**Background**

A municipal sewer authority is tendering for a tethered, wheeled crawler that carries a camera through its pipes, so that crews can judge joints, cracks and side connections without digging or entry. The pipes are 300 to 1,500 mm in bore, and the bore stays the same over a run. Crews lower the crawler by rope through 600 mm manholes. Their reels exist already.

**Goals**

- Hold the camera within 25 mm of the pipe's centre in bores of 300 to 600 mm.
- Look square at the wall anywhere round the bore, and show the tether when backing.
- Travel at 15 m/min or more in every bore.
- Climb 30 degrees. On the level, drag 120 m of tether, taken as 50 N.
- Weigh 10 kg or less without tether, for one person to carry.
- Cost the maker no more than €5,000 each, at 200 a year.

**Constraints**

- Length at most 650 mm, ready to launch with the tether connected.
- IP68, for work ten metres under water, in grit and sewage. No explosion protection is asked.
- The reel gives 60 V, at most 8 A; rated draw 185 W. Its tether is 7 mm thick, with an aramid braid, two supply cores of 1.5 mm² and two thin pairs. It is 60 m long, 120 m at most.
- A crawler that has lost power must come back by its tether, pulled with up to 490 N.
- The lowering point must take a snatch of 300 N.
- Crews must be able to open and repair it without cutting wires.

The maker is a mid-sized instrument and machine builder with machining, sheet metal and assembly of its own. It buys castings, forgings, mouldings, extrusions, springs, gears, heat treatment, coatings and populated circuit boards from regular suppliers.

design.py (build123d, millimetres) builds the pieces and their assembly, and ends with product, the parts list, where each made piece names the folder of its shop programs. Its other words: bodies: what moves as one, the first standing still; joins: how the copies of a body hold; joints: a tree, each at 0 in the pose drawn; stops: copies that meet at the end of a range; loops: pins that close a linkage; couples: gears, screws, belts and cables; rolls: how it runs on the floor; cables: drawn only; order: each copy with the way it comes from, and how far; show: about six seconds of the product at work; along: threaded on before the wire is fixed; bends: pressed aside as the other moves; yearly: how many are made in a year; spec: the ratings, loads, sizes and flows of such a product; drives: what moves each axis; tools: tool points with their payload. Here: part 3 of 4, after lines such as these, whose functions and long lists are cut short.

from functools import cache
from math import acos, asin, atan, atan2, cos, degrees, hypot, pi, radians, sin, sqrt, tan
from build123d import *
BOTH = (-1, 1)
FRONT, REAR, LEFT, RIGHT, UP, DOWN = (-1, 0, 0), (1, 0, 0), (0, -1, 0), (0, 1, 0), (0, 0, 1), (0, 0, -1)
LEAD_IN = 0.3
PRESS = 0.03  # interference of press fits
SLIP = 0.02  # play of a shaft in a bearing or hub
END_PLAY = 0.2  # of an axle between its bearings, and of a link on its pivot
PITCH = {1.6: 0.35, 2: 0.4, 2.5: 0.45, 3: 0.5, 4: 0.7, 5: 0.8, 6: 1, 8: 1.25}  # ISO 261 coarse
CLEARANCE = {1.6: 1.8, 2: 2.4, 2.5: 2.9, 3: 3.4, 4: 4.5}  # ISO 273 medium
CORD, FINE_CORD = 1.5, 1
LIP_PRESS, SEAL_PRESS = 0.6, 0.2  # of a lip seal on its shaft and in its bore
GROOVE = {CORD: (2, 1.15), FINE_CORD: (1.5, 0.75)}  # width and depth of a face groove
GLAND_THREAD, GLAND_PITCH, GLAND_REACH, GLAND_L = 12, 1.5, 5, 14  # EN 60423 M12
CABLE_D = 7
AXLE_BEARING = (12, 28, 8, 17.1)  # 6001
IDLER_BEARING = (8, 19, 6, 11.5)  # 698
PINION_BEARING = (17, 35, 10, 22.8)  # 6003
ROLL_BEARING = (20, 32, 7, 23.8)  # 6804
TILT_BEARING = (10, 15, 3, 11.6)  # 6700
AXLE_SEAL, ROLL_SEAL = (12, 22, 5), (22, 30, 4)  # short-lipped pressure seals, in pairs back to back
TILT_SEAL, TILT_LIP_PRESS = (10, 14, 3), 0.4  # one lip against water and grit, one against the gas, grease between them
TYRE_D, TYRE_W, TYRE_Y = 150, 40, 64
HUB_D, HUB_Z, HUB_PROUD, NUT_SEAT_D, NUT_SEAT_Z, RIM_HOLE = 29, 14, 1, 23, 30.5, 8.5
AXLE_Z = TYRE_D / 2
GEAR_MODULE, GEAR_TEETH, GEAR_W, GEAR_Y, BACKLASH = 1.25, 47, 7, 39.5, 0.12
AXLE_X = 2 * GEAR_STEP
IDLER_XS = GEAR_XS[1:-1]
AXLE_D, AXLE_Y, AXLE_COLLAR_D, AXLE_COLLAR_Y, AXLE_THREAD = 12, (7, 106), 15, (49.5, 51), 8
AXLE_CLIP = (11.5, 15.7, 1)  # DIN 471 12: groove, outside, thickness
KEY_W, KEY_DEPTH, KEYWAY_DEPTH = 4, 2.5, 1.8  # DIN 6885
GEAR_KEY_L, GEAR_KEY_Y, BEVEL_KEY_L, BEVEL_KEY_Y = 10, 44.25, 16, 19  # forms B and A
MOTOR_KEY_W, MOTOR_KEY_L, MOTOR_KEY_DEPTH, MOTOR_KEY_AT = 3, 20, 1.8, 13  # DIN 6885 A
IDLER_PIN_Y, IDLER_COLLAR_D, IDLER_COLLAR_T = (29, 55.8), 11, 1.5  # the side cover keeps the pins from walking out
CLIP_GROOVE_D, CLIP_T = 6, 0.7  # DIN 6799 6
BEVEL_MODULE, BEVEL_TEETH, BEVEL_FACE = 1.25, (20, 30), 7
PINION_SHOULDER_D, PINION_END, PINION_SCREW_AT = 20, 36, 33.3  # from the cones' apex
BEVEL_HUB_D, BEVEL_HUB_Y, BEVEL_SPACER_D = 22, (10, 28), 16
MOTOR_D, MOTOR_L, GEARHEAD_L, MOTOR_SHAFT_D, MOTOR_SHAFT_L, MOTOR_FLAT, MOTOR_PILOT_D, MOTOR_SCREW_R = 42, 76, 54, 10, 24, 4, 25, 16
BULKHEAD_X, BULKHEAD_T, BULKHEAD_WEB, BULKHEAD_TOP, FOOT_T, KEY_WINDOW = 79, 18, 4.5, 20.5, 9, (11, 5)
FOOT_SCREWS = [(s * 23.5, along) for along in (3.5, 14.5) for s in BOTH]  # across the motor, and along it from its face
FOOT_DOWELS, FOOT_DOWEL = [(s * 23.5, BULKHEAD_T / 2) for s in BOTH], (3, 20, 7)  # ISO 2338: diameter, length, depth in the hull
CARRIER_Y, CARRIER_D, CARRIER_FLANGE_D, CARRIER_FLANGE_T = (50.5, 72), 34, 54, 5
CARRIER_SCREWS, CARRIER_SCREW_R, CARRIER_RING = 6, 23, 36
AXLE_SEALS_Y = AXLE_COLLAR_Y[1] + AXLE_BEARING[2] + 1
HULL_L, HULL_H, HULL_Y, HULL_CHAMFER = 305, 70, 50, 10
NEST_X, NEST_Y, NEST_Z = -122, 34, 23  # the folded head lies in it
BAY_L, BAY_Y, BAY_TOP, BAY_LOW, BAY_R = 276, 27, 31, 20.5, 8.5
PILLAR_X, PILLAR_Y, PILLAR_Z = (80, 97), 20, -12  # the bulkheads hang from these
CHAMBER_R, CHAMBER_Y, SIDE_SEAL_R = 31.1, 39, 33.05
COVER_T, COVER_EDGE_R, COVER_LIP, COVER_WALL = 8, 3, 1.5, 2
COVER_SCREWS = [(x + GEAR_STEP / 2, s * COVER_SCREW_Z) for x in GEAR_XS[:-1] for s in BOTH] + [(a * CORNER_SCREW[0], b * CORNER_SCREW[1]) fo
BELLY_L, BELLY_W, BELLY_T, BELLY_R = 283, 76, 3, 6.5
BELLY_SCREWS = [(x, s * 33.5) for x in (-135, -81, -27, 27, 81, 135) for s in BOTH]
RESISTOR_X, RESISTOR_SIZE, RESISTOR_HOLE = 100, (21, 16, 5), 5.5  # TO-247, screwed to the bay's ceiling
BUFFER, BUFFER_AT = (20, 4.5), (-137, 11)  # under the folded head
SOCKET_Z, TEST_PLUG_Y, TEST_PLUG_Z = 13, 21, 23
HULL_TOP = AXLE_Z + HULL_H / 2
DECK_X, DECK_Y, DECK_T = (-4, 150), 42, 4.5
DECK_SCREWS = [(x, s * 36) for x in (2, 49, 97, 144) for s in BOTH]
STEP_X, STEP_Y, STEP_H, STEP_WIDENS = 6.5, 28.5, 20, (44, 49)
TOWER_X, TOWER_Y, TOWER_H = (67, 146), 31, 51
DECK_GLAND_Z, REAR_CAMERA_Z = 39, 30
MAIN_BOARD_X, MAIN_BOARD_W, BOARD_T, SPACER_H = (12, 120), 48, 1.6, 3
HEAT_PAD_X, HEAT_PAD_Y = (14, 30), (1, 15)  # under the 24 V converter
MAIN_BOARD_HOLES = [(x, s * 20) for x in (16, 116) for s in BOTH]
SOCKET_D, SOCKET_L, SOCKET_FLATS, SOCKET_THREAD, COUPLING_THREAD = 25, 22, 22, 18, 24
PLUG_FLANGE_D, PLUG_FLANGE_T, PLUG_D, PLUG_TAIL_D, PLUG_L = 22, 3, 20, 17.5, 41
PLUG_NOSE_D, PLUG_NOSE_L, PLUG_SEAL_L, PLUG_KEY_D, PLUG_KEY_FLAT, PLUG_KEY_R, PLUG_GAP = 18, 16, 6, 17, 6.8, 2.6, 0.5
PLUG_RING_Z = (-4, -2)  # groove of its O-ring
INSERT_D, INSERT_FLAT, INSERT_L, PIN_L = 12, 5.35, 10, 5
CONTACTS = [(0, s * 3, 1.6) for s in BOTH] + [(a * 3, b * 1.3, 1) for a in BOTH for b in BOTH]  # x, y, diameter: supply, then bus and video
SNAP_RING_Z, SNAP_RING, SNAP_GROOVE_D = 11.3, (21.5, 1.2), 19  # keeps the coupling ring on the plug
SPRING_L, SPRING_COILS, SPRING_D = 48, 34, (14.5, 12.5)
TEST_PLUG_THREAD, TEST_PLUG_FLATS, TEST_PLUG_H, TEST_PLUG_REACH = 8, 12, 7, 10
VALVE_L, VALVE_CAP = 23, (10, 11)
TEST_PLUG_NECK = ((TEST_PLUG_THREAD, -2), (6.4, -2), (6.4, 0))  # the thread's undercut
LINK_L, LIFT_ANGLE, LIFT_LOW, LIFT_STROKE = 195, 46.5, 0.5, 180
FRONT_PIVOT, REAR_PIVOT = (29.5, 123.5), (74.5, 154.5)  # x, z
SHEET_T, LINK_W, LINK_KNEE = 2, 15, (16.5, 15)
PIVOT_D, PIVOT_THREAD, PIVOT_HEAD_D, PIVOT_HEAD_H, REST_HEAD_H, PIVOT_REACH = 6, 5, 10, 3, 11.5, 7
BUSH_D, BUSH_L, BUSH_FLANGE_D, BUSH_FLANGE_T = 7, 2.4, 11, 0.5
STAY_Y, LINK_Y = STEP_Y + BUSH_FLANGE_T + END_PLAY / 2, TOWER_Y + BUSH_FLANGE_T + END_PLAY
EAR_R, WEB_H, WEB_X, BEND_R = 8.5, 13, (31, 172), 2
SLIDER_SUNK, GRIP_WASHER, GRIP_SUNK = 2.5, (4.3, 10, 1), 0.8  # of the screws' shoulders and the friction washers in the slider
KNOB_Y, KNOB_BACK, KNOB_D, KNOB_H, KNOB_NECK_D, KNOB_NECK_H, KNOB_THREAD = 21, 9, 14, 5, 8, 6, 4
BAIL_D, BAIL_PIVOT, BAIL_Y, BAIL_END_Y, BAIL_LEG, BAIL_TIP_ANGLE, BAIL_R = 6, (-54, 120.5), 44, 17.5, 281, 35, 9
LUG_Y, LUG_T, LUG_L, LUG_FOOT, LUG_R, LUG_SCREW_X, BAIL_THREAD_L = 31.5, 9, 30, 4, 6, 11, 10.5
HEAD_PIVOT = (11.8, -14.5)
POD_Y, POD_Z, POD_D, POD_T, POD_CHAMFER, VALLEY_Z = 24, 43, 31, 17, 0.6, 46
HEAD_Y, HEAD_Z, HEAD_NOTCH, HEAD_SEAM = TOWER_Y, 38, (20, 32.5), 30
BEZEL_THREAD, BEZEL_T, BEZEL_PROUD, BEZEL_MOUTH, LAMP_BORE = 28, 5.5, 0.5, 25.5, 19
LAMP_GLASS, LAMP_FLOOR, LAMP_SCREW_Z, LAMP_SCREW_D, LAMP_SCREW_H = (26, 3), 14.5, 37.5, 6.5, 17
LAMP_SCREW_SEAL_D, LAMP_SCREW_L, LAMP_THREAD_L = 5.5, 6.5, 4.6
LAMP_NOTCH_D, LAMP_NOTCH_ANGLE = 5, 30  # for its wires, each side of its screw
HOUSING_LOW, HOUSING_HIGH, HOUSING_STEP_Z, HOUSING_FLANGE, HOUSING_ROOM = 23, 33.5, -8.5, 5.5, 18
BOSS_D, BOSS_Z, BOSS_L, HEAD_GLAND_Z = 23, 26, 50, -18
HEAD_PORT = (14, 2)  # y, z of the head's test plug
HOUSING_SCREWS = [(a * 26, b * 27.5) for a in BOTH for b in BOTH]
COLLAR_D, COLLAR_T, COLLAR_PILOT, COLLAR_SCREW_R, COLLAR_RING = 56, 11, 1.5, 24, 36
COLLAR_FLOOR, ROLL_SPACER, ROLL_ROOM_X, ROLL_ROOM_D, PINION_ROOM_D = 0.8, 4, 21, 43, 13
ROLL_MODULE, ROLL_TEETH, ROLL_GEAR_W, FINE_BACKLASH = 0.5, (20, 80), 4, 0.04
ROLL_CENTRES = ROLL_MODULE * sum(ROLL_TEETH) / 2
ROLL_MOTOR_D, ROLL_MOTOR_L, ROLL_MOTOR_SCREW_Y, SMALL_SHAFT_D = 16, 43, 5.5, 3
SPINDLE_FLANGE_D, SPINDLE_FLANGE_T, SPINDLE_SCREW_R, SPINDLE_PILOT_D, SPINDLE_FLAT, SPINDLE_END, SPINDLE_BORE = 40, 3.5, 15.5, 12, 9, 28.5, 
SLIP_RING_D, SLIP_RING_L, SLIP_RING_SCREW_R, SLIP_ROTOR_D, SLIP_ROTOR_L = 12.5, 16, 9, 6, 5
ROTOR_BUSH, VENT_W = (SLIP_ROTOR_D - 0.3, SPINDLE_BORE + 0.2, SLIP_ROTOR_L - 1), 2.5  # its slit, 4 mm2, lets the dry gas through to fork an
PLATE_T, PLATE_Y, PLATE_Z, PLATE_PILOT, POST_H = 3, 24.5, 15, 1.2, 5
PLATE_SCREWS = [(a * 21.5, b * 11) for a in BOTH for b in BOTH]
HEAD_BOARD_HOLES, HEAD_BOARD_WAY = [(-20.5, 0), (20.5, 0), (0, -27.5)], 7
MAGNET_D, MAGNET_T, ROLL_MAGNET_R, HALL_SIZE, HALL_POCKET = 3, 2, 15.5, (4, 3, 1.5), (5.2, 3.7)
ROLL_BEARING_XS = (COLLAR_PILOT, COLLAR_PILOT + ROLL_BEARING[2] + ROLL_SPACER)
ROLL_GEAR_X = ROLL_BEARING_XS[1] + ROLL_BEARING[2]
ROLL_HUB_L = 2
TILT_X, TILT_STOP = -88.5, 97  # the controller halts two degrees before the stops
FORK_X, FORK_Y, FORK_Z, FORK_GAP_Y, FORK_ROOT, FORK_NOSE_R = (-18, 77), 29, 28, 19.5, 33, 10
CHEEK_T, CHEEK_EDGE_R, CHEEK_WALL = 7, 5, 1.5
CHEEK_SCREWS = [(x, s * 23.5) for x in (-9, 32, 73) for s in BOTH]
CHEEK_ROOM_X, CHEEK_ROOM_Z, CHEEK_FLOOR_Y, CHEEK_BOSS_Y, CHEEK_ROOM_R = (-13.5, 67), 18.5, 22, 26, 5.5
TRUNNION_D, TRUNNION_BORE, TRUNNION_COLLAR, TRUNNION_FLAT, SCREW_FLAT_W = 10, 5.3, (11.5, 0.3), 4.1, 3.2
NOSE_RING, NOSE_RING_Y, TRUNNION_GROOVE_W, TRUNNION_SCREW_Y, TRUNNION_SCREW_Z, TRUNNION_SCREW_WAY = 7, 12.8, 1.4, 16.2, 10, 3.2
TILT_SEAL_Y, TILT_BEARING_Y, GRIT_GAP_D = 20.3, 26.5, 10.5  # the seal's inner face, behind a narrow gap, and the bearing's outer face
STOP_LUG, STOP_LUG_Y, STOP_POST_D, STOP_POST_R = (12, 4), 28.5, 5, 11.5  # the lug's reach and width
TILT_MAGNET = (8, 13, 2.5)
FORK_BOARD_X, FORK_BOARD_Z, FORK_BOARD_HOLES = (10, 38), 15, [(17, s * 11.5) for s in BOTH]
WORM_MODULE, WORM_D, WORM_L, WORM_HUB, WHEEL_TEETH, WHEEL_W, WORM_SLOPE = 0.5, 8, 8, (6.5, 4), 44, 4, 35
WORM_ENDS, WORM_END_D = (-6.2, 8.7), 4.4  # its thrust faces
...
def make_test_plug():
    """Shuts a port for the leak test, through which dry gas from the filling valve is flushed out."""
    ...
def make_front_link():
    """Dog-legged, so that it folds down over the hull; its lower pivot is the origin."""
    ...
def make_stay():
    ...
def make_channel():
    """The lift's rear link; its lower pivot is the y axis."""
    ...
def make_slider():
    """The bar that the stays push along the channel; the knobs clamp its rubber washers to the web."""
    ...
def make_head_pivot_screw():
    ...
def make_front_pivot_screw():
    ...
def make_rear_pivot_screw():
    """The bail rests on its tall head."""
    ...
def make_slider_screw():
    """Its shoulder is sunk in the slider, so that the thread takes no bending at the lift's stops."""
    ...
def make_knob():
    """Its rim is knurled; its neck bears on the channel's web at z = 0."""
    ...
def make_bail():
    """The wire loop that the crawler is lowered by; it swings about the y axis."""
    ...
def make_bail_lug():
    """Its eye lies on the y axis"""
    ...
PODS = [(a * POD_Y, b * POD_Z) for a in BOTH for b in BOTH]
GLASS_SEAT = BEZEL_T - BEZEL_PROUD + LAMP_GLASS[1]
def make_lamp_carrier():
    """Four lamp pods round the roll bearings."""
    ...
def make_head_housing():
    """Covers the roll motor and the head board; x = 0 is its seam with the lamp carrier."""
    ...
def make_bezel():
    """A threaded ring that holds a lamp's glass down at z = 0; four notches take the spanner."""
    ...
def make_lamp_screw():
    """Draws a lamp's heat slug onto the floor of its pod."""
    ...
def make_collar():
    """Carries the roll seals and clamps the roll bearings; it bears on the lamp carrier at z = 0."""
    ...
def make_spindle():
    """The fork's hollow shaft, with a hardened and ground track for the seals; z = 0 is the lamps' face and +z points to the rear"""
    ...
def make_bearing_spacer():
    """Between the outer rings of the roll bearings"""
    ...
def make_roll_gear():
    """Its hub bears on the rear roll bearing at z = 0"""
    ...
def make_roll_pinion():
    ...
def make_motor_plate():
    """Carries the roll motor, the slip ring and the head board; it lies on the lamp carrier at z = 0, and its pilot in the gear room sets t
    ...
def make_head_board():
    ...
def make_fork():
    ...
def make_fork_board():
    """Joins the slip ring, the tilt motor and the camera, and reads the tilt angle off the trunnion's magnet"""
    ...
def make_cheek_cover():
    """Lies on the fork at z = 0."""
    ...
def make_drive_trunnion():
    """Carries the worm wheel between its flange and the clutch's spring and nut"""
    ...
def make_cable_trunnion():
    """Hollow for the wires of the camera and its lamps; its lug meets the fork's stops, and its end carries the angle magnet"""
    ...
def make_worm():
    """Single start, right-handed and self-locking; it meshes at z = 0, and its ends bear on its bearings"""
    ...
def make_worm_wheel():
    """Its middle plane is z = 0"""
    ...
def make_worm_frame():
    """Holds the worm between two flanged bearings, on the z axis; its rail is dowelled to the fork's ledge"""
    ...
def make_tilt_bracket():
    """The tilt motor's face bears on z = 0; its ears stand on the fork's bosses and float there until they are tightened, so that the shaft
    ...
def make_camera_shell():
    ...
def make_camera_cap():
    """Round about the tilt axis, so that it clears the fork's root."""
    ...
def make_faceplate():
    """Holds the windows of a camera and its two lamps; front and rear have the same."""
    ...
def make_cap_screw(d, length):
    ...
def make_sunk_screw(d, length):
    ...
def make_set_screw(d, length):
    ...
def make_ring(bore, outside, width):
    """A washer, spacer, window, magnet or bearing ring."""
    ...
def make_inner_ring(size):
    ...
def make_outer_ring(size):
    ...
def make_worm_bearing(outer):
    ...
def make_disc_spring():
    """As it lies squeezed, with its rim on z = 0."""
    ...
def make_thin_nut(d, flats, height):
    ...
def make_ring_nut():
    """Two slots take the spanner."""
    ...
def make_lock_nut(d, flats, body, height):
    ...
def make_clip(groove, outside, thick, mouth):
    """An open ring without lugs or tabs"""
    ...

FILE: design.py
def make_key(width, length, round_ends=True):
    with BuildPart() as key:
        with BuildSketch(Plane.YZ):
            if round_ends:
                SlotOverall(length - 0.1, width, rotation=90)
            else:
                Rectangle(width, length - 0.1)
        extrude(amount=width)
    return key.part


def make_dowel(d, length):
    with BuildPart() as pin:
        revolve(section((0, 0), (d, 0, 0.1 * d), (d, length, 0.1 * d), (0, length)), Axis.Z)
    return pin.part


@cache
def make_o_ring(bore, cord):
    with BuildPart() as ring:
        Torus((bore + cord) / 2, cord / 2)
    return ring.part


def make_laid_o_ring(outline, cord):
    """An O-ring as it lies in a groove along the edge of an outline."""
    line = outline.face().outer_wire()
    with BuildPart() as ring:
        with BuildSketch(Plane(line @ 0, z_dir=line % 0)):
            Circle(cord / 2)
        sweep(path=line)
    return ring.part


def make_lip_seal(size):
    shaft, outside, width = size
    with BuildPart() as seal:
        revolve(section((shaft + 1, 0), (outside + SEAL_PRESS, 0, LEAD_IN), (outside + SEAL_PRESS, width, LEAD_IN), (outside - 2.5, width), (outside - 2.5, 1.5), (shaft + 3, 1.5), (shaft + 3, width - 1), (shaft + 1, width - 1), (shaft - LIP_PRESS, width - 1.8)), Axis.Z)
    return seal.part


def make_twin_lip_seal():
    shaft, outside, width = TILT_SEAL
    lip = [(outside + SEAL_PRESS, 0, LEAD_IN), (outside - 1.4, 0), (outside - 1.4, 1), (shaft + 1.6, 1), (shaft + 0.6, 0.2), (shaft - TILT_LIP_PRESS, 0.6)]
    with BuildPart() as seal:
        revolve(section(*lip, (shaft + 0.8, width / 2), *[(d, width - z, *more) for d, z, *more in lip[::-1]]), Axis.Z)
    return seal.part

def make_bush():
    """Its flange bears on the link at z = 0."""
    top = BUSH_L - BUSH_FLANGE_T
    with BuildPart() as bush:
        revolve(section((PIVOT_D, -BUSH_FLANGE_T), (BUSH_FLANGE_D, -BUSH_FLANGE_T), (BUSH_FLANGE_D, 0), (BUSH_D + PRESS, 0), (BUSH_D + PRESS, top, 0.2), (PIVOT_D, top)), Axis.Z)
    return bush.part


def make_bevel(which, bore):
    """The pinion (0) or wheel (1), with its cones' apex at the origin; the keyway lies under a tooth."""
    teeth, hub_end, shoulder = BEVEL_TEETH[which], (PINION_END, BEVEL_HUB_Y[1])[which], AXLE_X - BULKHEAD_X - BULKHEAD_T
    cone, slant = atan(teeth / BEVEL_TEETH[1 - which]), BEVEL_MODULE * hypot(*BEVEL_TEETH) / 2
    virtual, inner = teeth / cos(cone), 1 - BEVEL_FACE / slant
    heel = lambda rise, f=1: (2 * f * (slant * sin(cone) + rise * BEVEL_MODULE * cos(cone)), f * (slant * cos(cone) - rise * BEVEL_MODULE * sin(cone)))
    corners = []
    for k in range(teeth):
        for side, rises in ((-1, (-1.25, -0.4, 0.3, 1)), (1, (1, 0.3, -0.4, -1.25))):
            for rise in rises:
                angle, (d, z) = 2 * pi * k / teeth + side * flank(BEVEL_MODULE, virtual, BACKLASH, BEVEL_MODULE * (virtual / 2 + rise)) / cos(cone), heel(rise)
                corners.append((d / 2 / z * cos(angle), d / 2 / z * sin(angle)))
    back = heel(-2.2)
    with BuildPart() as gear:
        for z in (1, hub_end + 1):
            with BuildSketch(Plane.XY.offset(z)):
                Polygon(*[(x * z, y * z) for x, y in corners], align=None)
        loft(ruled=True)
        toe = heel(-1.6, inner)
        revolve(section((0, toe[1]), toe, heel(1.3, inner), heel(1.3), back, (0, back[1])), Axis.Z, mode=Mode.INTERSECT)
        root, journal = back[1] - 0.5, PINION_BEARING[0] - SLIP / 2
        hub = [(BEVEL_HUB_D, root), (BEVEL_HUB_D, hub_end, 0.5)] if which else [(PINION_SHOULDER_D, root), (PINION_SHOULDER_D, shoulder), (journal, shoulder), (journal, hub_end, 0.5)]
        revolve(section((0, root), *hub, (0, hub_end)), Axis.Z)
        holes(seat(bore, hub_end), UP, [(0, 0, hub_end)])
        if which:
            holes(plain(BEVEL_HUB_D, BEVEL_HUB_Y[0]), DOWN, [(0, 0, 0)])
            Box(AXLE_D / 2 + KEYWAY_DEPTH, KEY_W, hub_end, align=(Align.MIN, Align.CENTER, Align.MIN), mode=Mode.SUBTRACT)
        else:
            holes(plain(4, journal / 2), REAR, [(journal / 2, 0, PINION_SCREW_AT)])
            Box(MOTOR_SHAFT_D / 2 + MOTOR_KEY_W - MOTOR_KEY_DEPTH + 0.2, MOTOR_KEY_W, hub_end, align=(Align.MAX, Align.CENTER, Align.MIN), mode=Mode.SUBTRACT)
    return gear.part


def make_drive_motor():
    """Housed flat brushless motor and three-stage planetary head; the face is z = 0 and the shaft points to +z."""
    with BuildPart() as motor:
        revolve(section((0, -MOTOR_L), (MOTOR_D - 0.5, -MOTOR_L, 1), (MOTOR_D - 0.5, -GEARHEAD_L), (MOTOR_D, -GEARHEAD_L), (MOTOR_D, 0), (MOTOR_PILOT_D, 0), (MOTOR_PILOT_D, 2, LEAD_IN), (MOTOR_SHAFT_D + 0.1, 2), (MOTOR_SHAFT_D + 0.1, -10), (0, -10)), Axis.Z)
        holes(plain(3, 6), UP, [(u, v, 0) for u, v in circle_of(MOTOR_SCREW_R, 4, 45)])
    return motor.part


def make_motor_shaft(d, inside, length, flat):
    with BuildPart() as shaft:
        revolve(section((0, -inside), (d, -inside), (d, length, 0.06 * d), (0, length)), Axis.Z)
        with Locations((flat, 0, 3)):
            Box(d, d, length, align=(Align.MIN, Align.CENTER, Align.MIN), mode=Mode.SUBTRACT)
    return shaft.part


def make_drive_motor_shaft():
    """A flat for the pinion's set screw, and a key seat across from it."""
    with BuildPart() as shaft:
        add(make_motor_shaft(MOTOR_SHAFT_D, 9.8, MOTOR_SHAFT_L, MOTOR_FLAT))
        with BuildSketch(Plane.YZ.offset(MOTOR_KEY_DEPTH - MOTOR_SHAFT_D / 2)):
            with Locations((0, MOTOR_KEY_AT)):
                SlotOverall(MOTOR_KEY_L, MOTOR_KEY_W, rotation=90)
        extrude(amount=-MOTOR_SHAFT_D, mode=Mode.SUBTRACT)
    return shaft.part


def make_roll_motor():
    with BuildPart() as motor:
        revolve(section((0, -ROLL_MOTOR_L), (ROLL_MOTOR_D - 0.5, -ROLL_MOTOR_L, 0.5), (ROLL_MOTOR_D - 0.5, -16), (ROLL_MOTOR_D, -16), (ROLL_MOTOR_D, 0), (5, 0), (5, 1.5), (SMALL_SHAFT_D + 0.1, 1.5), (SMALL_SHAFT_D + 0.1, -5), (0, -5)), Axis.Z)
        holes(plain(2, 4), UP, [(s * ROLL_MOTOR_SCREW_Y, 0, 0) for s in BOTH])
    return motor.part


def make_tilt_motor():
    wide, high, length = TILT_MOTOR
    with BuildPart() as motor:
        Box(wide, high, length, align=(Align.CENTER, Align.CENTER, Align.MAX))
        revolve(section((0, -length), (wide - 0.1, -length), (wide - 0.1, -9), (2 * wide, -9), (2 * wide, 0), (0, 0)), Axis.Z, mode=Mode.INTERSECT)
        Cylinder(2, 1.4)
        holes(plain(SMALL_SHAFT_D + 0.1, 5.7), UP, [(0, 0, 0.7)])
        holes(plain(1.6, 3), UP, [(s * TILT_MOTOR_SCREW, 0, 0) for s in BOTH])
    return motor.part


def make_slip_ring():
    """Its flange bears on z = 0, and the capsule points to -z."""
    with BuildPart() as ring:
        revolve(section((SLIP_ROTOR_D, -SLIP_RING_L), (SLIP_RING_D, -SLIP_RING_L, 0.5), (SLIP_RING_D, 0), (24, 0), (24, 2), (0, 2), (0, -SLIP_ROTOR_L), (SLIP_ROTOR_D, -SLIP_ROTOR_L)), Axis.Z)
        holes(plain(CLEARANCE[2], 2), UP, [(u, v, 2) for u, v in circle_of(SLIP_RING_SCREW_R, 3, 90)])
    return ring.part


def make_hall_switch():
    with BuildPart() as switch:
        Box(*HALL_SIZE, align=(Align.CENTER, Align.CENTER, Align.MIN))
    return switch.part


def make_camera_module():
    """Its flatted barrel passes through the wall, whose inner face is z = 0."""
    tip = LENS_WALL + LENS_NUT[1]
    with BuildPart() as camera:
        revolve(section((0, -25), (22, -25), (22, -15), (13, -15), (13, 0), (LENS_THREAD, 0), (LENS_THREAD, tip, 0.4), (7.5, tip), (5, tip - 1), (0, tip - 1)), Axis.Z)
        with Locations((LENS_FLAT, 0, 0)):
            Box(2, LENS_THREAD, tip, align=(Align.MIN, Align.CENTER, Align.MIN), mode=Mode.SUBTRACT)
    return camera.part


def make_main_lamp():
    """A 7 W LED with its reflector on an aluminium slug, whose back is z = 0."""
    high = LAMP_FLOOR - GLASS_SEAT - 0.2
    with BuildPart() as lamp:
        revolve(section((0, 0), (LAMP_BORE - 1, 0), (LAMP_BORE - 1, high), (LAMP_BORE - 2, high), (12, 5), (4, 5), (3, 6), (0, 6)), Axis.Z)
        holes(plain(3, LAMP_THREAD_L), DOWN, [(0, LAMP_SCREW_Z - POD_Z, 0)])
        rim, angle = (LAMP_BORE - 1) / 2, radians(LAMP_NOTCH_ANGLE)
        holes(plain(LAMP_NOTCH_D, LAMP_THREAD_L), DOWN, [(s * rim * sin(angle), -rim * cos(angle), 0) for s in BOTH])
    return lamp.part


def make_spot_lamp():
    with BuildPart() as lamp:
        revolve(section((0, 0), (SPOT_D, 0), (SPOT_D, 1.6), (3.5, 1.6), (3.5, 3.6, 1), (0, 3.6)), Axis.Z)
    return lamp.part


def hexagon(z, flats, height):
    with BuildSketch(Plane.XY.offset(z)) as outline:
        RegularPolygon(flats / 2, 6, major_radius=False)
    extrude(outline.sketch, height)


def make_gland():
    with BuildPart() as gland:
        revolve(section((0, -GLAND_REACH), (GLAND_THREAD, -GLAND_REACH, 0.8), (GLAND_THREAD, 0), (13.5, 0), (13.5, GLAND_L, 2), (0, GLAND_L)), Axis.Z)
        hexagon(0, 14, 3)
        hexagon(5, 14, 5)
        holes(plain(CABLE_D + 0.2, GLAND_L + GLAND_REACH), UP, [(0, 0, GLAND_L)])
    return gland.part


SPRING_FROM = 19
SPRING_GLAND_L = SPRING_FROM + SPRING_L + 8.5


def make_spring_gland():
    step, coils = SPRING_L / SPRING_COILS, []
    for k in range(SPRING_COILS):
        d, z = SPRING_D[0] + (SPRING_D[1] - SPRING_D[0]) * k / SPRING_COILS, SPRING_FROM + k * step
        coils += [(d - 1.2, z), (d, z + 0.3 * step), (d, z + 0.7 * step)]
    end = SPRING_FROM + SPRING_L
    with BuildPart() as gland:
        revolve(section((0, -GLAND_REACH), (GLAND_THREAD, -GLAND_REACH, 0.8), (GLAND_THREAD, 0), (13, 0), (13, 7), (15.5, 7), (15.5, SPRING_FROM, 0.5), *coils, (SPRING_D[1] - 1.2, end), (14, end), (14, SPRING_GLAND_L, 0.5), (0, SPRING_GLAND_L)), Axis.Z)
        hexagon(0, 17, 3.5)
        hexagon(6.5, 17, 6)
        holes(plain(CABLE_D + 0.7, SPRING_GLAND_L + GLAND_REACH), UP, [(0, 0, SPRING_GLAND_L)])
    return gland.part


def make_contact_insert(pins):
    """The mating face is z = 0, and the body lies toward -z."""
    with BuildPart() as insert:
        extrude(flatted_bore(Plane.XY, INSERT_D, INSERT_FLAT, PLUG_KEY_R), -INSERT_L)
        for x, y, d in CONTACTS:
            with Locations((x, y)):
                if pins:
                    Cylinder(d / 2, 2 * PIN_L)
                else:
                    Cylinder(d / 2 + 0.05, 2 * PIN_L + 1, mode=Mode.SUBTRACT)
    return insert.part


def make_filling_valve():
    """A tyre valve with its sealing cap on; it takes the test plug's place and O-ring."""
    cap_d, cap_from = VALVE_CAP[0], VALVE_L - VALVE_CAP[1]
    with BuildPart() as valve:
        revolve(section((3, -TEST_PLUG_REACH), (TEST_PLUG_THREAD, -TEST_PLUG_REACH, 0.8), *TEST_PLUG_NECK, (TEST_PLUG_FLATS + 2, 0), (TEST_PLUG_FLATS + 2, 2), (7.7, 2), (7.7, cap_from),
                        (cap_d, cap_from, LEAD_IN), (cap_d, VALVE_L, 1.5), (0, VALVE_L), (0, TEST_PLUG_H), (3, TEST_PLUG_H)), Axis.Z)
        hexagon(2, TEST_PLUG_FLATS, TEST_PLUG_H - 2)
        holes(plain(3, TEST_PLUG_H), DOWN, [(0, 0, 0)])
    return valve.part


def make_brake_resistor():
    """Its cooling face is z = 0, and its leads leave toward +x."""
    length, width, thick = RESISTOR_SIZE
    with BuildPart() as resistor:
        with Locations((-RESISTOR_HOLE, 0, 0)):
            Box(length, width, thick, align=(Align.MIN, Align.CENTER, Align.MIN))
        holes(plain(3.6, thick), UP, [(0, 0, thick)])
    return resistor.part


def make_buffer():
    d, height = BUFFER
    with BuildPart() as buffer:
        revolve(section((0, -height), (0.84 * d, -height), (d, 0), (0, 0)), Axis.Z)
    return buffer.part


def make_heat_pad():
    """As it lies squeezed between the main board and the hull."""
    with BuildPart() as pad:
        extrude(rounded(Plane.XY, HEAT_PAD_X, HEAT_PAD_Y, 1), SPACER_H)
    return pad.part


def make_desiccant(length, width, thick):
    with BuildPart() as sachet:
        with BuildSketch():
            RectangleRounded(length, width, 3)
        extrude(amount=thick)
    return sachet.part


# ---------------------------------------------------------------- Places
def facing(point, way, x_way=None):
    return Plane(origin=point, x_dir=x_way, z_dir=way).location


def lying(cord):
    """From a face down to the middle of the O-ring in its groove."""
    return Pos(0, 0, -GROOVE[cord][1] / 2)


HULL = Pos(0, 0, AXLE_Z)
DECK = Pos(0, 0, HULL_TOP)
BELLY = facing((0, 0, AXLE_Z - HULL_H / 2 + BELLY_T), DOWN, REAR)
TAIL = facing((HULL_L / 2, 0, AXLE_Z + SOCKET_Z), REAR, UP)
PLUG = TAIL * Pos(0, 0, SOCKET_L)
RESISTOR = HULL * facing((RESISTOR_X, 0, BAY_TOP), DOWN, REAR)

# The right drive is the left one turned half round: the left motor turns the front axle, the right motor the rear one.
SIDES = [HULL * Rot(0, 0, turn) * Rot(90, 0, 0) for turn in (0, 180)]
COVERS = [side * Pos(0, 0, HULL_Y) for side in SIDES]
HUBS = [side * Pos(s * AXLE_X, 0, 0) for side in SIDES for s in BOTH]  # left front, left rear, right rear, right front
TEETH_TURNED = (-3, 4, -3, 1)
AXLES = [hub * Rot(0, 0, k * 360 / GEAR_TEETH) for hub, k in zip(HUBS, TEETH_TURNED)]
CARRIERS = [hub * Pos(0, 0, HULL_Y + COVER_T) for hub in HUBS]
IDLERS = [side * Pos(x, 0, 0) for side in SIDES for x in IDLER_XS]
MOTORS = [side * facing((-BULKHEAD_X, 0, 0), FRONT, UP) for side in SIDES]
PINION_TURN = -6.5 * 360 / BEVEL_TEETH[0] - TEETH_TURNED[0] * 360 / GEAR_TEETH * BEVEL_TEETH[1] / BEVEL_TEETH[0]  # in mesh, with the set screw under its window
PINIONS = [side * facing((-AXLE_X, 0, 0), REAR, UP) * Rot(0, 0, PINION_TURN) for side in SIDES]
MOTOR_SHAFTS = [p * Pos(0, 0, AXLE_X - BULKHEAD_X) * Rot(180, 0, 0) for p in PINIONS]

HEAD = Pos(FRONT_TOP[0] - HEAD_PIVOT[0], 0, FRONT_TOP[1] - HEAD_PIVOT[1])
HOUSING = HEAD * Pos(HEAD_SEAM, 0, 0)
TEST_PORTS = [*[facing((HULL_L / 2, s * TEST_PLUG_Y, AXLE_Z + TEST_PLUG_Z), REAR, UP) for s in BOTH], HOUSING * facing((HOUSING_HIGH, *HEAD_PORT), REAR, RIGHT)]
ROLL = HEAD * Plane.YZ.location  # z to the rear, y up
COLLAR = HEAD * facing((0, 0, 0), FRONT, LEFT)
PLATE = ROLL * Pos(0, 0, HEAD_SEAM)
ROTOR_END = HEAD_SEAM + PLATE_T - SLIP_RING_L - SLIP_ROTOR_L
ROLL_MOTOR = PLATE * Pos(0, ROLL_CENTRES, PLATE_T) * Rot(180, 0, 0)
ROLL_PINION = ROLL * Pos(0, ROLL_CENTRES, ROLL_GEAR_X + ROLL_HUB_L) * Rot(0, 0, 180 / ROLL_TEETH[0])
LAMPS = [HEAD * facing((0, y, z), FRONT, LEFT if z > 0 else RIGHT) for y, z in PODS]
LAMP_SCREWS = [lamp * Pos(0, LAMP_SCREW_Z - POD_Z, -POD_T) * Rot(180, 0, 0) for lamp in LAMPS]
FORK = HEAD * Pos(TILT_X, 0, 0)
TRUNNIONS = [FORK * facing((0, 0, 0), way, DOWN) for way in (LEFT, RIGHT)]
CHEEKS = [FORK * facing((0, s * FORK_Y, 0), (0, s, 0), REAR) for s in BOTH]
WORM_WAY = (cos(radians(WORM_SLOPE)), 0, sin(radians(WORM_SLOPE)))
WORM_AXIS = FORK * facing((on_worm(0, 0)[0], -WORM_Y, on_worm(0, 0)[1]), WORM_WAY, (-WORM_WAY[2], 0, WORM_WAY[0]))  # y points out of the left cheek
WORM_TURN = 100
WORM_BEARINGS = [WORM_AXIS * Pos(0, 0, WORM_ENDS[0]) * Rot(180, 0, 0), WORM_AXIS * Pos(0, 0, WORM_ENDS[1])]
FORK_BOARD = FORK * facing((0, CHEEK_BOSS_Y, 0), RIGHT, REAR)
BRACKET = WORM_AXIS * Pos(0, 0, TILT_MOTOR_AT)
PORTS = [FORK * facing((SHELL_X[0], 0, 0), FRONT, UP), DECK * facing((TOWER_X[1], 0, REAR_CAMERA_Z), REAR, RIGHT)]  # front, rear
CAMERAS = [PORTS[0] * Rot(0, 0, 180), PORTS[1] * Rot(0, 0, -90)]  # flats down
SPOTS = [port * Pos(s * FACE_LAMP_AT, 0, 0) for port in PORTS for s in BOTH]
GLANDS = [DECK * facing((TOWER_X[0], 0, DECK_GLAND_Z), FRONT, UP), HOUSING * facing((HOUSING_LOW, 0, HEAD_GLAND_Z), REAR, RIGHT)]

CHANNEL = Pos(REAR_PIVOT[0], 0, REAR_PIVOT[1]) * Rot(0, LIFT_ANGLE, 0)
SLIDER = CHANNEL * Pos(-SLIDER_AT, 0, 0)
BAIL = Pos(BAIL_PIVOT[0], 0, BAIL_PIVOT[1])
BAIL_LYING = BAIL * Rot(0, -BAIL_ANGLE, 0)
LUGS = [BAIL * Pos(0, -LUG_Y, 0), BAIL * Pos(0, LUG_Y, 0) * Rot(0, 0, 180)]


def pivots(point, y):
    """The left and the right end of a lift pivot, z pointing out."""
    return [facing((point[0], s * y, point[1]), (0, s, 0), REAR) for s in BOTH]


def on_ledge(points, height):
    """Places in the left cheek, so high above the ledge of the worm's frame, z pointing out."""
    return [FORK * facing((x, -CHEEK_BOSS_Y - height, z), LEFT) for x, z in (on_worm(*point) for point in points)]


def side_plates(y, angle):
    return [Pos(FRONT_PIVOT[0], s * (y + SHEET_T / 2) + SHEET_T / 2, FRONT_PIVOT[1]) * Rot(0, angle, 0) * Rot(90, 0, 0) for s in BOTH]


def at_each(places, points, z):
    return [place * Pos(u, v, z) for place in places for u, v in points]


def copies(piece, places, z=0):
    return [place * Pos(0, 0, z) * piece for place in places]


if __name__ == "__main__":
    m3x10, sunk_m3x8, m25x8 = make_cap_screw(3, 10), make_sunk_screw(3, 8), make_cap_screw(2.5, 8)
    assembly = Compound(children=[
        HULL * make_hull(),  # Hull-1
        *copies(make_side_cover(), COVERS),  # Side cover
        *copies(make_laid_o_ring(gear_chain(Plane.XY, SIDE_SEAL_R), CORD), [c * lying(CORD) for c in COVERS]),  # Side O-ring
        *copies(m3x10, at_each(COVERS, COVER_SCREWS, COVER_T - 3.2)),  # Cover screw
        BELLY * make_belly_plate(),  # Belly plate-1
        BELLY * lying(CORD) * make_laid_o_ring(belly_seal_line(Plane.XY), CORD),  # Belly O-ring-1
        *copies(sunk_m3x8, at_each([BELLY], BELLY_SCREWS, BELLY_T)),  # Belly screw
        DECK * make_deck_housing(),  # Deck housing-1
        DECK * Pos(0, 0, GROOVE[CORD][1]) * lying(CORD) * make_laid_o_ring(deck_seal_line(Plane.XY), CORD),  # Deck O-ring-1
        *copies(make_sunk_screw(3, 10), at_each([DECK], DECK_SCREWS, DECK_T)),  # Deck screw
        DECK * Pos(0, 0, SPACER_H) * make_main_board(),  # Main board-1
        DECK * make_heat_pad(),  # Heat pad-1
        *copies(make_ring(3.2, 6, SPACER_H), at_each([DECK], MAIN_BOARD_HOLES, 0)),  # Board spacer
        *copies(make_cap_screw(3, 8), at_each([DECK], MAIN_BOARD_HOLES, SPACER_H + BOARD_T)),  # Main board screw
        HULL * facing((-50, 0, BAY_TOP), DOWN, REAR) * make_desiccant(40, 30, 6),  # Desiccant-1
        RESISTOR * make_brake_resistor(),  # Brake resistor-1
        RESISTOR * Pos(0, 0, RESISTOR_SIZE[2]) * make_cap_screw(3, 8),  # Resistor screw-1
        *copies(make_buffer(), [HULL * facing((BUFFER_AT[0], s * BUFFER_AT[1], NEST_Z), DOWN) for s in BOTH]),  # Buffer
        # Drives
        *copies(make_motor_bulkhead(), MOTORS),  # Motor bulkhead
        *copies(make_cap_screw(3, 16), [m * facing((u, PILLAR_Z - FOOT_T, along), LEFT) for m in MOTORS for u, along in FOOT_SCREWS]),  # Bulkhead screw
        *copies(make_dowel(*FOOT_DOWEL[:2]), [m * facing((u, PILLAR_Z + FOOT_DOWEL[2], along), LEFT) for m in MOTORS for u, along in FOOT_DOWELS]),  # Bulkhead dowel
        *copies(make_drive_motor(), MOTORS),  # Drive motor
        *copies(m3x10, at_each(MOTORS, circle_of(MOTOR_SCREW_R, 4, 45), BULKHEAD_WEB)),  # Drive motor screw
        *copies(make_drive_motor_shaft(), MOTOR_SHAFTS),  # Drive motor shaft
        *copies(make_key(MOTOR_KEY_W, MOTOR_KEY_L), [p * Rot(0, 0, 180) * Pos(MOTOR_SHAFT_D / 2 - MOTOR_KEY_DEPTH, 0, 0) for p in MOTOR_SHAFTS], MOTOR_KEY_AT),  # Motor key
        *copies(make_bevel(0, MOTOR_SHAFT_D + SLIP), PINIONS),  # Bevel pinion
        *copies(make_set_screw(4, 5), [p * facing((MOTOR_FLAT + 5, 0, PINION_SCREW_AT), REAR) for p in PINIONS]),  # Pinion set screw
        *copies(make_inner_ring(PINION_BEARING), MOTORS, BULKHEAD_T - PINION_BEARING[2]),  # Pinion bearing inner ring
        *copies(make_outer_ring(PINION_BEARING), MOTORS, BULKHEAD_T - PINION_BEARING[2]),  # Pinion bearing outer ring
        *copies(make_bevel(1, AXLE_D), AXLES[::2]),  # Bevel wheel
        *copies(make_key(KEY_W, BEVEL_KEY_L), [a * Pos(AXLE_D / 2 - KEY_DEPTH, 0, 0) for a in AXLES[::2]], BEVEL_KEY_Y),  # Bevel key
        *copies(make_ring(AXLE_D + 0.1, BEVEL_SPACER_D, CHAMBER_Y - AXLE_BEARING[2] - BEVEL_HUB_Y[1]), AXLES[::2], BEVEL_HUB_Y[1]),  # Bevel spacer
        *copies(make_clip(*AXLE_CLIP, 2), [a * Rot(0, 0, 90) for a in AXLES[::2]], BEVEL_HUB_Y[0] - AXLE_CLIP[2] - 0.05),  # Bevel circlip
        *copies(make_axle(), AXLES),  # Axle
        *copies(make_key(KEY_W, GEAR_KEY_L, round_ends=False), [a * Pos(AXLE_D / 2 - KEY_DEPTH, 0, 0) for a in AXLES], GEAR_KEY_Y),  # Key
        *copies(make_axle_gear(), AXLES, GEAR_Y),  # Axle gear
        *copies(make_inner_ring(AXLE_BEARING), HUBS, CHAMBER_Y - AXLE_BEARING[2]),  # Axle bearing inner ring
        *copies(make_inner_ring(AXLE_BEARING), HUBS, AXLE_COLLAR_Y[1]),  # Axle bearing inner ring
        *copies(make_outer_ring(AXLE_BEARING), HUBS, CHAMBER_Y - AXLE_BEARING[2]),  # Axle bearing outer ring
        *copies(make_outer_ring(AXLE_BEARING), HUBS, AXLE_COLLAR_Y[1]),  # Axle bearing outer ring
        *copies(make_idler_pin(), IDLERS, CHAMBER_Y),  # Idler pin
        *copies(make_idler_gear(), IDLERS, GEAR_Y),  # Idler gear
        *copies(make_inner_ring(IDLER_BEARING), IDLERS, CHAMBER_Y + IDLER_COLLAR_T),  # Idler bearing inner ring
        *copies(make_outer_ring(IDLER_BEARING), IDLERS, CHAMBER_Y + IDLER_COLLAR_T),  # Idler bearing outer ring
        *copies(make_clip(CLIP_GROOVE_D, 12, CLIP_T, 5.3), IDLERS, CHAMBER_Y + IDLER_COLLAR_T + IDLER_BEARING[2] + 0.05),  # Idler clip
        *copies(make_seal_carrier(), CARRIERS),  # Seal carrier
        *copies(make_o_ring(CARRIER_RING, CORD), [c * lying(CORD) for c in CARRIERS]),  # Carrier O-ring
        *copies(m3x10, at_each(CARRIERS, circle_of(CARRIER_SCREW_R, CARRIER_SCREWS), CARRIER_FLANGE_T)),  # Carrier screw
        *copies(make_lip_seal(AXLE_SEAL), HUBS, AXLE_SEALS_Y + AXLE_SEAL[2]),  # Axle seal
        *copies(make_lip_seal(AXLE_SEAL), [hub * Pos(0, 0, AXLE_SEALS_Y + AXLE_SEAL[2]) * Rot(180, 0, 0) for hub in HUBS]),  # Axle seal
        *copies(make_wheel_hub(), AXLES, TYRE_Y),  # Wheel hub
        *copies(make_rim(), AXLES, TYRE_Y),  # Rim
        *copies(make_tyre(), AXLES, TYRE_Y),  # Tyre
        *copies(make_ring(8.4, 16, 1.6), AXLES, TYRE_Y + NUT_SEAT_Z),  # Wheel washer
        *copies(make_lock_nut(AXLE_THREAD, 13, 6.8, 9.2), AXLES, TYRE_Y + NUT_SEAT_Z + 1.6),  # Wheel nut
        # Tail
        TAIL * make_socket(),  # Socket-1
        TAIL * lying(CORD) * make_o_ring(SOCKET_THREAD + 3, CORD),  # Socket O-ring-1
        PLUG * Pos(0, 0, -PLUG_NOSE_L) * make_contact_insert(True),  # Pin insert-1
        PLUG * Pos(0, 0, PLUG_GAP - PLUG_NOSE_L) * Rot(180, 0, 0) * make_contact_insert(False),  # Socket insert-1
        PLUG * make_plug_shell(),  # Plug shell-1
        PLUG * Pos(0, 0, sum(PLUG_RING_Z) / 2) * make_o_ring(15.5, CORD),  # Plug O-ring-1
        PLUG * make_coupling_ring(),  # Coupling ring-1
        PLUG * Pos(0, 0, SNAP_RING_Z + 0.05) * Rot(0, 0, 180) * make_clip(SNAP_GROOVE_D, *SNAP_RING, 2),  # Snap ring-1
        PLUG * Pos(0, 0, PLUG_L - GLAND_REACH - 1) * make_ring(5.3, 10, 1),  # Strain washer-1
        PLUG * Pos(0, 0, PLUG_L) * make_spring_gland(),  # Spring gland-1
        TEST_PORTS[0] * make_filling_valve(),  # Filling valve-1
        *copies(make_test_plug(), TEST_PORTS[1:]),  # Test plug
        *copies(make_o_ring(TEST_PLUG_THREAD, CORD), [p * lying(CORD) for p in TEST_PORTS]),  # Test plug O-ring
        # Lift
        *copies(make_front_link(), side_plates(LINK_Y, LIFT_ANGLE)),  # Front link
        *copies(make_stay(), side_plates(STAY_Y, STAY_ANGLE)),  # Stay
        CHANNEL * make_channel(),  # Channel-1
        SLIDER * make_slider(),  # Slider-1
        *copies(make_knob(), at_each([SLIDER], [(KNOB_BACK, s * KNOB_Y) for s in BOTH], WEB_H)),  # Knob

        *copies(make_ring(*GRIP_WASHER), at_each([SLIDER], [(KNOB_BACK, s * KNOB_Y) for s in BOTH], WEB_H - SHEET_T - GRIP_SUNK)),  # Friction washer
        *copies(make_slider_screw(), pivots(STAY_TOP, STEP_Y - SLIDER_SUNK)),  # Slider screw
        *copies(make_bush(), pivots(FRONT_PIVOT, STAY_Y)),  # Bush
        *copies(make_bush(), [p for point in (FRONT_PIVOT, FRONT_TOP, REAR_PIVOT, REAR_TOP) for p in pivots(point, LINK_Y)]),  # Bush
        *copies(make_bush(), pivots(STAY_TOP, STAY_Y)),  # Bush
        *copies(make_front_pivot_screw(), [p * Rot(0, 0, 50) for p in pivots(FRONT_PIVOT, STEP_Y)]),  # Front pivot screw
        *copies(make_rear_pivot_screw(), pivots(REAR_PIVOT, TOWER_Y)),  # Rear pivot screw
        *copies(make_head_pivot_screw(), [p * Rot(0, 0, -50) for point in (FRONT_TOP, REAR_TOP) for p in pivots(point, HEAD_Y)]),  # Head pivot screw
        BAIL_LYING * make_bail(),  # Bail-1
        *copies(make_lock_nut(BAIL_D, 10, 5.2, 7), [lug * facing((0, LUG_T / 2 + END_PLAY, 0), RIGHT) for lug in LUGS]),  # Bail nut
        *copies(make_bail_lug(), LUGS),  # Bail lug
        *copies(m3x10, at_each(LUGS, [(s * LUG_SCREW_X, 0) for s in BOTH], HULL_TOP - BAIL_PIVOT[1] + LUG_FOOT)),  # Lug screw
        *copies(make_gland(), GLANDS),  # Gland
        # Head base
        HEAD * make_lamp_carrier(),  # Lamp carrier-1
        *copies(make_main_lamp(), LAMPS, -LAMP_FLOOR),  # Main lamp
        *copies(make_lamp_screw(), LAMP_SCREWS),  # Lamp screw
        *copies(make_o_ring(3, FINE_CORD), [p * lying(FINE_CORD) for p in LAMP_SCREWS]),  # Lamp screw O-ring
        *copies(make_o_ring(22, CORD), [p * lying(CORD) for p in LAMPS], -GLASS_SEAT),  # Lamp O-ring
        *copies(make_ring(0, *LAMP_GLASS), LAMPS, -GLASS_SEAT),  # Lamp glass
        *copies(make_bezel(), LAMPS, BEZEL_PROUD - BEZEL_T),  # Bezel
        HOUSING * make_head_housing(),  # Head housing-1
        PLATE * lying(CORD) * make_laid_o_ring(head_room(Plane.XY, 0), CORD),  # Housing O-ring-1
        *copies(make_cap_screw(3, 12), at_each([PLATE], HOUSING_SCREWS, HOUSING_FLANGE)),  # Housing screw
        COLLAR * make_collar(),  # Collar-1
        COLLAR * lying(CORD) * make_o_ring(COLLAR_RING, CORD),  # Collar O-ring-1
        *copies(make_cap_screw(2.5, 10), at_each([COLLAR], circle_of(COLLAR_SCREW_R, 3, 30), 4.5)),  # Collar screw
        *copies(make_lip_seal(ROLL_SEAL), [COLLAR * Pos(0, 0, COLLAR_FLOOR - COLLAR_PILOT + ROLL_SEAL[2]) * Rot(turn, 0, 0) for turn in (180, 0)]),  # Roll seal
        *copies(make_inner_ring(ROLL_BEARING), [ROLL * Pos(0, 0, x) for x in ROLL_BEARING_XS]),  # Roll bearing inner ring
        *copies(make_outer_ring(ROLL_BEARING), [ROLL * Pos(0, 0, x) for x in ROLL_BEARING_XS]),  # Roll bearing outer ring
        ROLL * Pos(0, 0, ROLL_BEARING_XS[1] - ROLL_SPACER) * make_bearing_spacer(),  # Bearing spacer-1
        PLATE * make_motor_plate(),  # Motor plate-1
        *copies(m25x8, at_each([PLATE], PLATE_SCREWS, PLATE_T)),  # Plate screw
        ROLL_MOTOR * make_roll_motor(),  # Roll motor-1
        *copies(make_sunk_screw(2, 6), at_each([ROLL_MOTOR], [(s * ROLL_MOTOR_SCREW_Y, 0) for s in BOTH], PLATE_T)),  # Roll motor screw
        ROLL_PINION * Pos(0, 0, HEAD_SEAM + PLATE_T - ROLL_GEAR_X - ROLL_HUB_L) * Rot(180, 0, 0) * make_motor_shaft(SMALL_SHAFT_D, 4.8, 11.5, 1),  # Roll motor shaft-1
        ROLL_PINION * make_roll_pinion(),  # Roll pinion-1
        ROLL_PINION * facing((4, 0, 1.5 * ROLL_GEAR_W), REAR) * make_set_screw(2, 3),  # Small set screw-1
        PLATE * Pos(0, 0, PLATE_T) * make_slip_ring(),  # Slip ring-1
        ROLL * Pos(0, 0, ROTOR_END) * make_ring(0, SLIP_ROTOR_D - 0.1, SLIP_RING_L - 0.2),  # Slip ring rotor-1
        ROLL * Pos(0, 0, ROTOR_END) * make_clip(*ROTOR_BUSH, VENT_W),  # Rotor bush-1
        *copies(make_cap_screw(2, 5), at_each([PLATE], circle_of(SLIP_RING_SCREW_R, 3, 90), PLATE_T + 2)),  # Slip ring screw
        PLATE * Pos(0, -ROLL_MAGNET_R, PLATE_T - HALL_POCKET[1]) * make_hall_switch(),  # Hall switch-1
        PLATE * Pos(0, 0, PLATE_T + POST_H) * make_head_board(),  # Head board-1
        *copies(make_cap_screw(2, 6), at_each([PLATE], HEAD_BOARD_HOLES, PLATE_T + POST_H + BOARD_T)),  # Head board screw
        # Fork
        ROLL * make_spindle(),  # Spindle-1
        ROLL * Pos(0, 0, TILT_X + FORK_X[1]) * lying(CORD) * make_o_ring(18, CORD),  # Spindle O-ring-1
        *copies(sunk_m3x8, at_each([ROLL], circle_of(SPINDLE_SCREW_R, 4, 45), TILT_X + FORK_X[1] + SPINDLE_FLANGE_T)),  # Spindle screw
        ROLL * Pos(0, 0, ROLL_GEAR_X) * make_roll_gear(),  # Roll gear-1
        ROLL * Pos(0, 0, ROLL_GEAR_X + ROLL_HUB_L + ROLL_GEAR_W + 0.05) * make_clip(19, 23.5, 1.2, 3),  # Circlip-1
        ROLL * Pos(0, -ROLL_MAGNET_R, ROLL_GEAR_X + ROLL_HUB_L + ROLL_GEAR_W - MAGNET_T) * make_ring(0, MAGNET_D, MAGNET_T),  # Magnet-1
        FORK * make_fork(),  # Fork-1
        *copies(make_cheek_cover(), CHEEKS),  # Cheek cover
        *copies(make_laid_o_ring(cheek_room(Plane.XY, 1.6), FINE_CORD), [c * lying(FINE_CORD) for c in CHEEKS]),  # Cheek O-ring
        *copies(m25x8, at_each(CHEEKS, CHEEK_SCREWS, CHEEK_T - 3)),  # Cheek screw
        *copies(make_twin_lip_seal(), TRUNNIONS, TILT_SEAL_Y),  # Tilt seal
        *copies(make_inner_ring(TILT_BEARING), TRUNNIONS, TILT_BEARING_Y - TILT_BEARING[2]),  # Tilt bearing inner ring
        *copies(make_outer_ring(TILT_BEARING), TRUNNIONS, TILT_BEARING_Y - TILT_BEARING[2]),  # Tilt bearing outer ring
        FORK * Pos(FORK_ROOT + 18.5, 0, -CHEEK_ROOM_Z) * make_desiccant(19, 28, 3),  # Head desiccant-1
        FORK_BOARD * make_fork_board(),  # Fork board-1
        *copies(make_cap_screw(2, 5), at_each([FORK_BOARD], FORK_BOARD_HOLES, BOARD_T)),  # Fork board screw
        WORM_AXIS * make_worm_frame(),  # Worm frame-1
        *copies(make_dowel(*FRAME_DOWEL[:2]), on_ledge(FRAME_DOWELS, -FRAME_DOWEL[2])),  # Frame dowel
        *copies(make_cap_screw(2, 8), on_ledge(FRAME_SCREWS, FRAME_RAIL_T)),  # Frame screw
        *copies(make_worm_bearing(outer=False), WORM_BEARINGS),  # Worm bearing inner ring
        *copies(make_worm_bearing(outer=True), WORM_BEARINGS),  # Worm bearing outer ring
        BRACKET * make_tilt_bracket(),  # Tilt bracket-1
        *copies(make_cap_screw(2, 6), on_ledge([(s * BRACKET_SCREW[0], BRACKET_SCREW[1]) for s in BOTH], BRACKET_EAR[2])),  # Bracket screw
        BRACKET * Rot(180, 0, 0) * make_tilt_motor(),  # Tilt motor-1
        *copies(make_cap_screw(1.6, 4), at_each([BRACKET * Rot(180, 0, 0)], [(s * TILT_MOTOR_SCREW, 0) for s in BOTH], BRACKET_T)),  # Tilt motor screw
        BRACKET * Rot(0, 0, WORM_TURN) * Rot(180, 0, 0) * make_motor_shaft(SMALL_SHAFT_D, 4.8, TILT_MOTOR_AT - FRAME_ENDS[0], 1),  # Tilt motor shaft-1
        WORM_AXIS * Rot(0, 0, WORM_TURN) * make_worm(),  # Worm-1
        WORM_AXIS * Rot(0, 0, WORM_TURN) * facing((4, 0, (WORM_L + WORM_HUB[1]) / 2), REAR) * make_set_screw(2, 3),  # Small set screw-2
        # Cameras
        FORK * make_camera_shell(),  # Camera shell-1
        FORK * make_camera_cap(),  # Camera cap-1
        FORK * Plane.YZ.offset(SHELL_X[1]).location * lying(FINE_CORD) * make_laid_o_ring(shell_seal_line(Plane.XY), FINE_CORD),  # Shell O-ring-1
        *copies(m25x8, [FORK * facing((SHELL_X[1] + 3, 0, s * CAP_SCREW_Z), REAR) for s in BOTH]),  # Cap screw
        TRUNNIONS[0] * make_drive_trunnion(),  # Drive trunnion-1
        TRUNNIONS[1] * make_cable_trunnion(),  # Cable trunnion-1
        *copies(make_o_ring(NOSE_RING, FINE_CORD), TRUNNIONS, NOSE_RING_Y),  # Nose O-ring
        *copies(make_set_screw(3, 4), [t * facing((TRUNNION_FLAT + 4, 0, TRUNNION_SCREW_Y), REAR) for t in TRUNNIONS]),  # Trunnion set screw
        TRUNNIONS[0] * Pos(0, 0, WORM_Y) * make_worm_wheel(),  # Worm wheel-1
        TRUNNIONS[0] * Pos(0, 0, WHEEL_Y + WHEEL_W) * make_disc_spring(),  # Clutch spring-1
        TRUNNIONS[0] * Pos(0, 0, WHEEL_Y + WHEEL_W + CLUTCH_SPRING_H) * make_thin_nut(CLUTCH_THREAD, *CLUTCH_NUT),  # Clutch nut-1
        TRUNNIONS[1] * Pos(0, 0, STOP_LUG_Y) * make_ring(*TILT_MAGNET),  # Tilt magnet-1
        *copies(make_camera_module(), CAMERAS, -SHELL_WALL),  # Camera module
        *copies(make_ring_nut(), CAMERAS, LENS_WALL - SHELL_WALL),  # Camera nut
        *copies(make_o_ring(LENS_GLASS[0] - 2 * CORD, CORD), [p * lying(CORD) for p in PORTS], -LENS_GLASS[1]),  # Lens O-ring
        *copies(make_ring(0, *LENS_GLASS), PORTS, -LENS_GLASS[1]),  # Lens glass
        *copies(make_ring(SLEEVE_BORE, SPOT_WAY_D - 0.1, SLEEVE_L), SPOTS, -SPOT_DEPTH - SLEEVE_L),  # Wire sleeve
        *copies(make_spot_lamp(), SPOTS, -SPOT_DEPTH),  # Spot lamp
        *copies(make_o_ring(SPOT_GLASS[0] - 2 * FINE_CORD, FINE_CORD), [p * lying(FINE_CORD) for p in SPOTS], -SPOT_GLASS[1]),  # Spot O-ring
        *copies(make_ring(0, *SPOT_GLASS), SPOTS, -SPOT_GLASS[1]),  # Spot glass
        *copies(make_faceplate(), PORTS),  # Faceplate
        *copies(make_sunk_screw(2, 8), at_each(PORTS, [(s * FACE_SCREW_AT, 0) for s in BOTH], FACE_T)),  # Faceplate screw
    ])


# ---------------------------------------------------------------- Product
def named(piece, *numbers):
    return [f"{piece}-{k}" for k in numbers]


def first(piece, count, start=1):
    return named(piece, *range(start, start + count))


def spot(place, x=0, y=0, z=0):
    return [round(v, 3) for v in (place * Pos(x, y, z)).position]


def way(place, x=0, y=0, z=1):
    return [round(b - a, 4) for a, b in zip(place.position, (place * Pos(x, y, z)).position)]


def made(name, material, finish):
    return {name: {"folder": name.lower().replace(" ", "_"), "material": material, "finish": finish}}


def bought(name, what, **more):
    return {name: {"bought": what, **more}}


def thread(male, d, start, end, pitch=None):
    return {"male": male, "d": d, "pitch": pitch or PITCH[d], "from": list(start), "to": list(end)}


def axial(male, d, start, end, pitch=None):
    return thread(male, d, (0, 0, start), (0, 0, end), pitch)


def hinge(name, on, moves, at, axis, **more):
    return {"name": name, "type": "hinge", "on": on, "moves": moves, "at": list(at), "axis": list(axis), **more}


def put(names, source=None, travel=30, **more):
    names = [names] if isinstance(names, str) else names
    return {"put": names, **({"from": list(source), "travel": travel} if source else {}), **more}


def aside(group, steps, source=None, travel=30, **more):
    return [{"group": group, "steps": steps}, put("@" + group, source, travel, **more)]


ALUMINIUM, STAINLESS, SHEET, GEAR_STEEL = "aluminium 6061-T6", "stainless steel 303", "stainless steel 304", "alloy steel 42CrMo4"
ANODISED, BRIGHT, BLACK = "#cbc5bc anodised aluminium", "stainless steel", "#17191d anodised aluminium"
NITRILE = {"material": "rubber NBR", "finish": "black rubber"}
GLASS = {"material": "glass", "finish": "clear"}
DRIVE_MOTOR = "brushless planetary gear motor 42 mm: housed flat outer-rotor motor 48 V 50 W, 5100 rpm, 0.094 N m, with Hall sensors; 64:1 for 10 N m, 15 at the peak"
ROLL_MOTOR_NAME, TILT_MOTOR_NAME = "gear motor 16 mm, 24 V 2 W, 32 rpm, 0.2 N m, with a two-channel encoder", "gear motor 12 x 10 mm, 24 V 2 W, 220 rpm, 0.025 N m"
SLIP_RING = "capsule slip ring 12.5 mm, 12 ways, 2 A"

pieces = {}
for name in ("Hull", "Side cover", "Belly plate", "Deck housing", "Bail lug", "Lamp carrier", "Head housing", "Fork", "Cheek cover", "Camera shell", "Camera cap", "Faceplate", "Seal carrier"):
    pieces |= made(name, ALUMINIUM, ANODISED)
for name in ("Motor bulkhead", "Bearing spacer", "Motor plate", "Tilt bracket", "Worm frame"):
    pieces |= made(name, ALUMINIUM, "aluminium")
for name in ("Axle", "Wheel hub", "Spindle", "Drive trunnion", "Cable trunnion"):
    pieces |= made(name, "stainless steel 420", BRIGHT)
for name in ("Idler pin", "Socket", "Plug shell", "Coupling ring", "Test plug", "Knob", "Front pivot screw", "Rear pivot screw", "Head pivot screw", "Slider screw", "Bezel", "Lamp screw", "Worm", "Roll pinion"):
    pieces |= made(name, STAINLESS, BRIGHT)
for name in ("Front link", "Stay", "Channel"):
    pieces |= made(name, SHEET, BRIGHT)
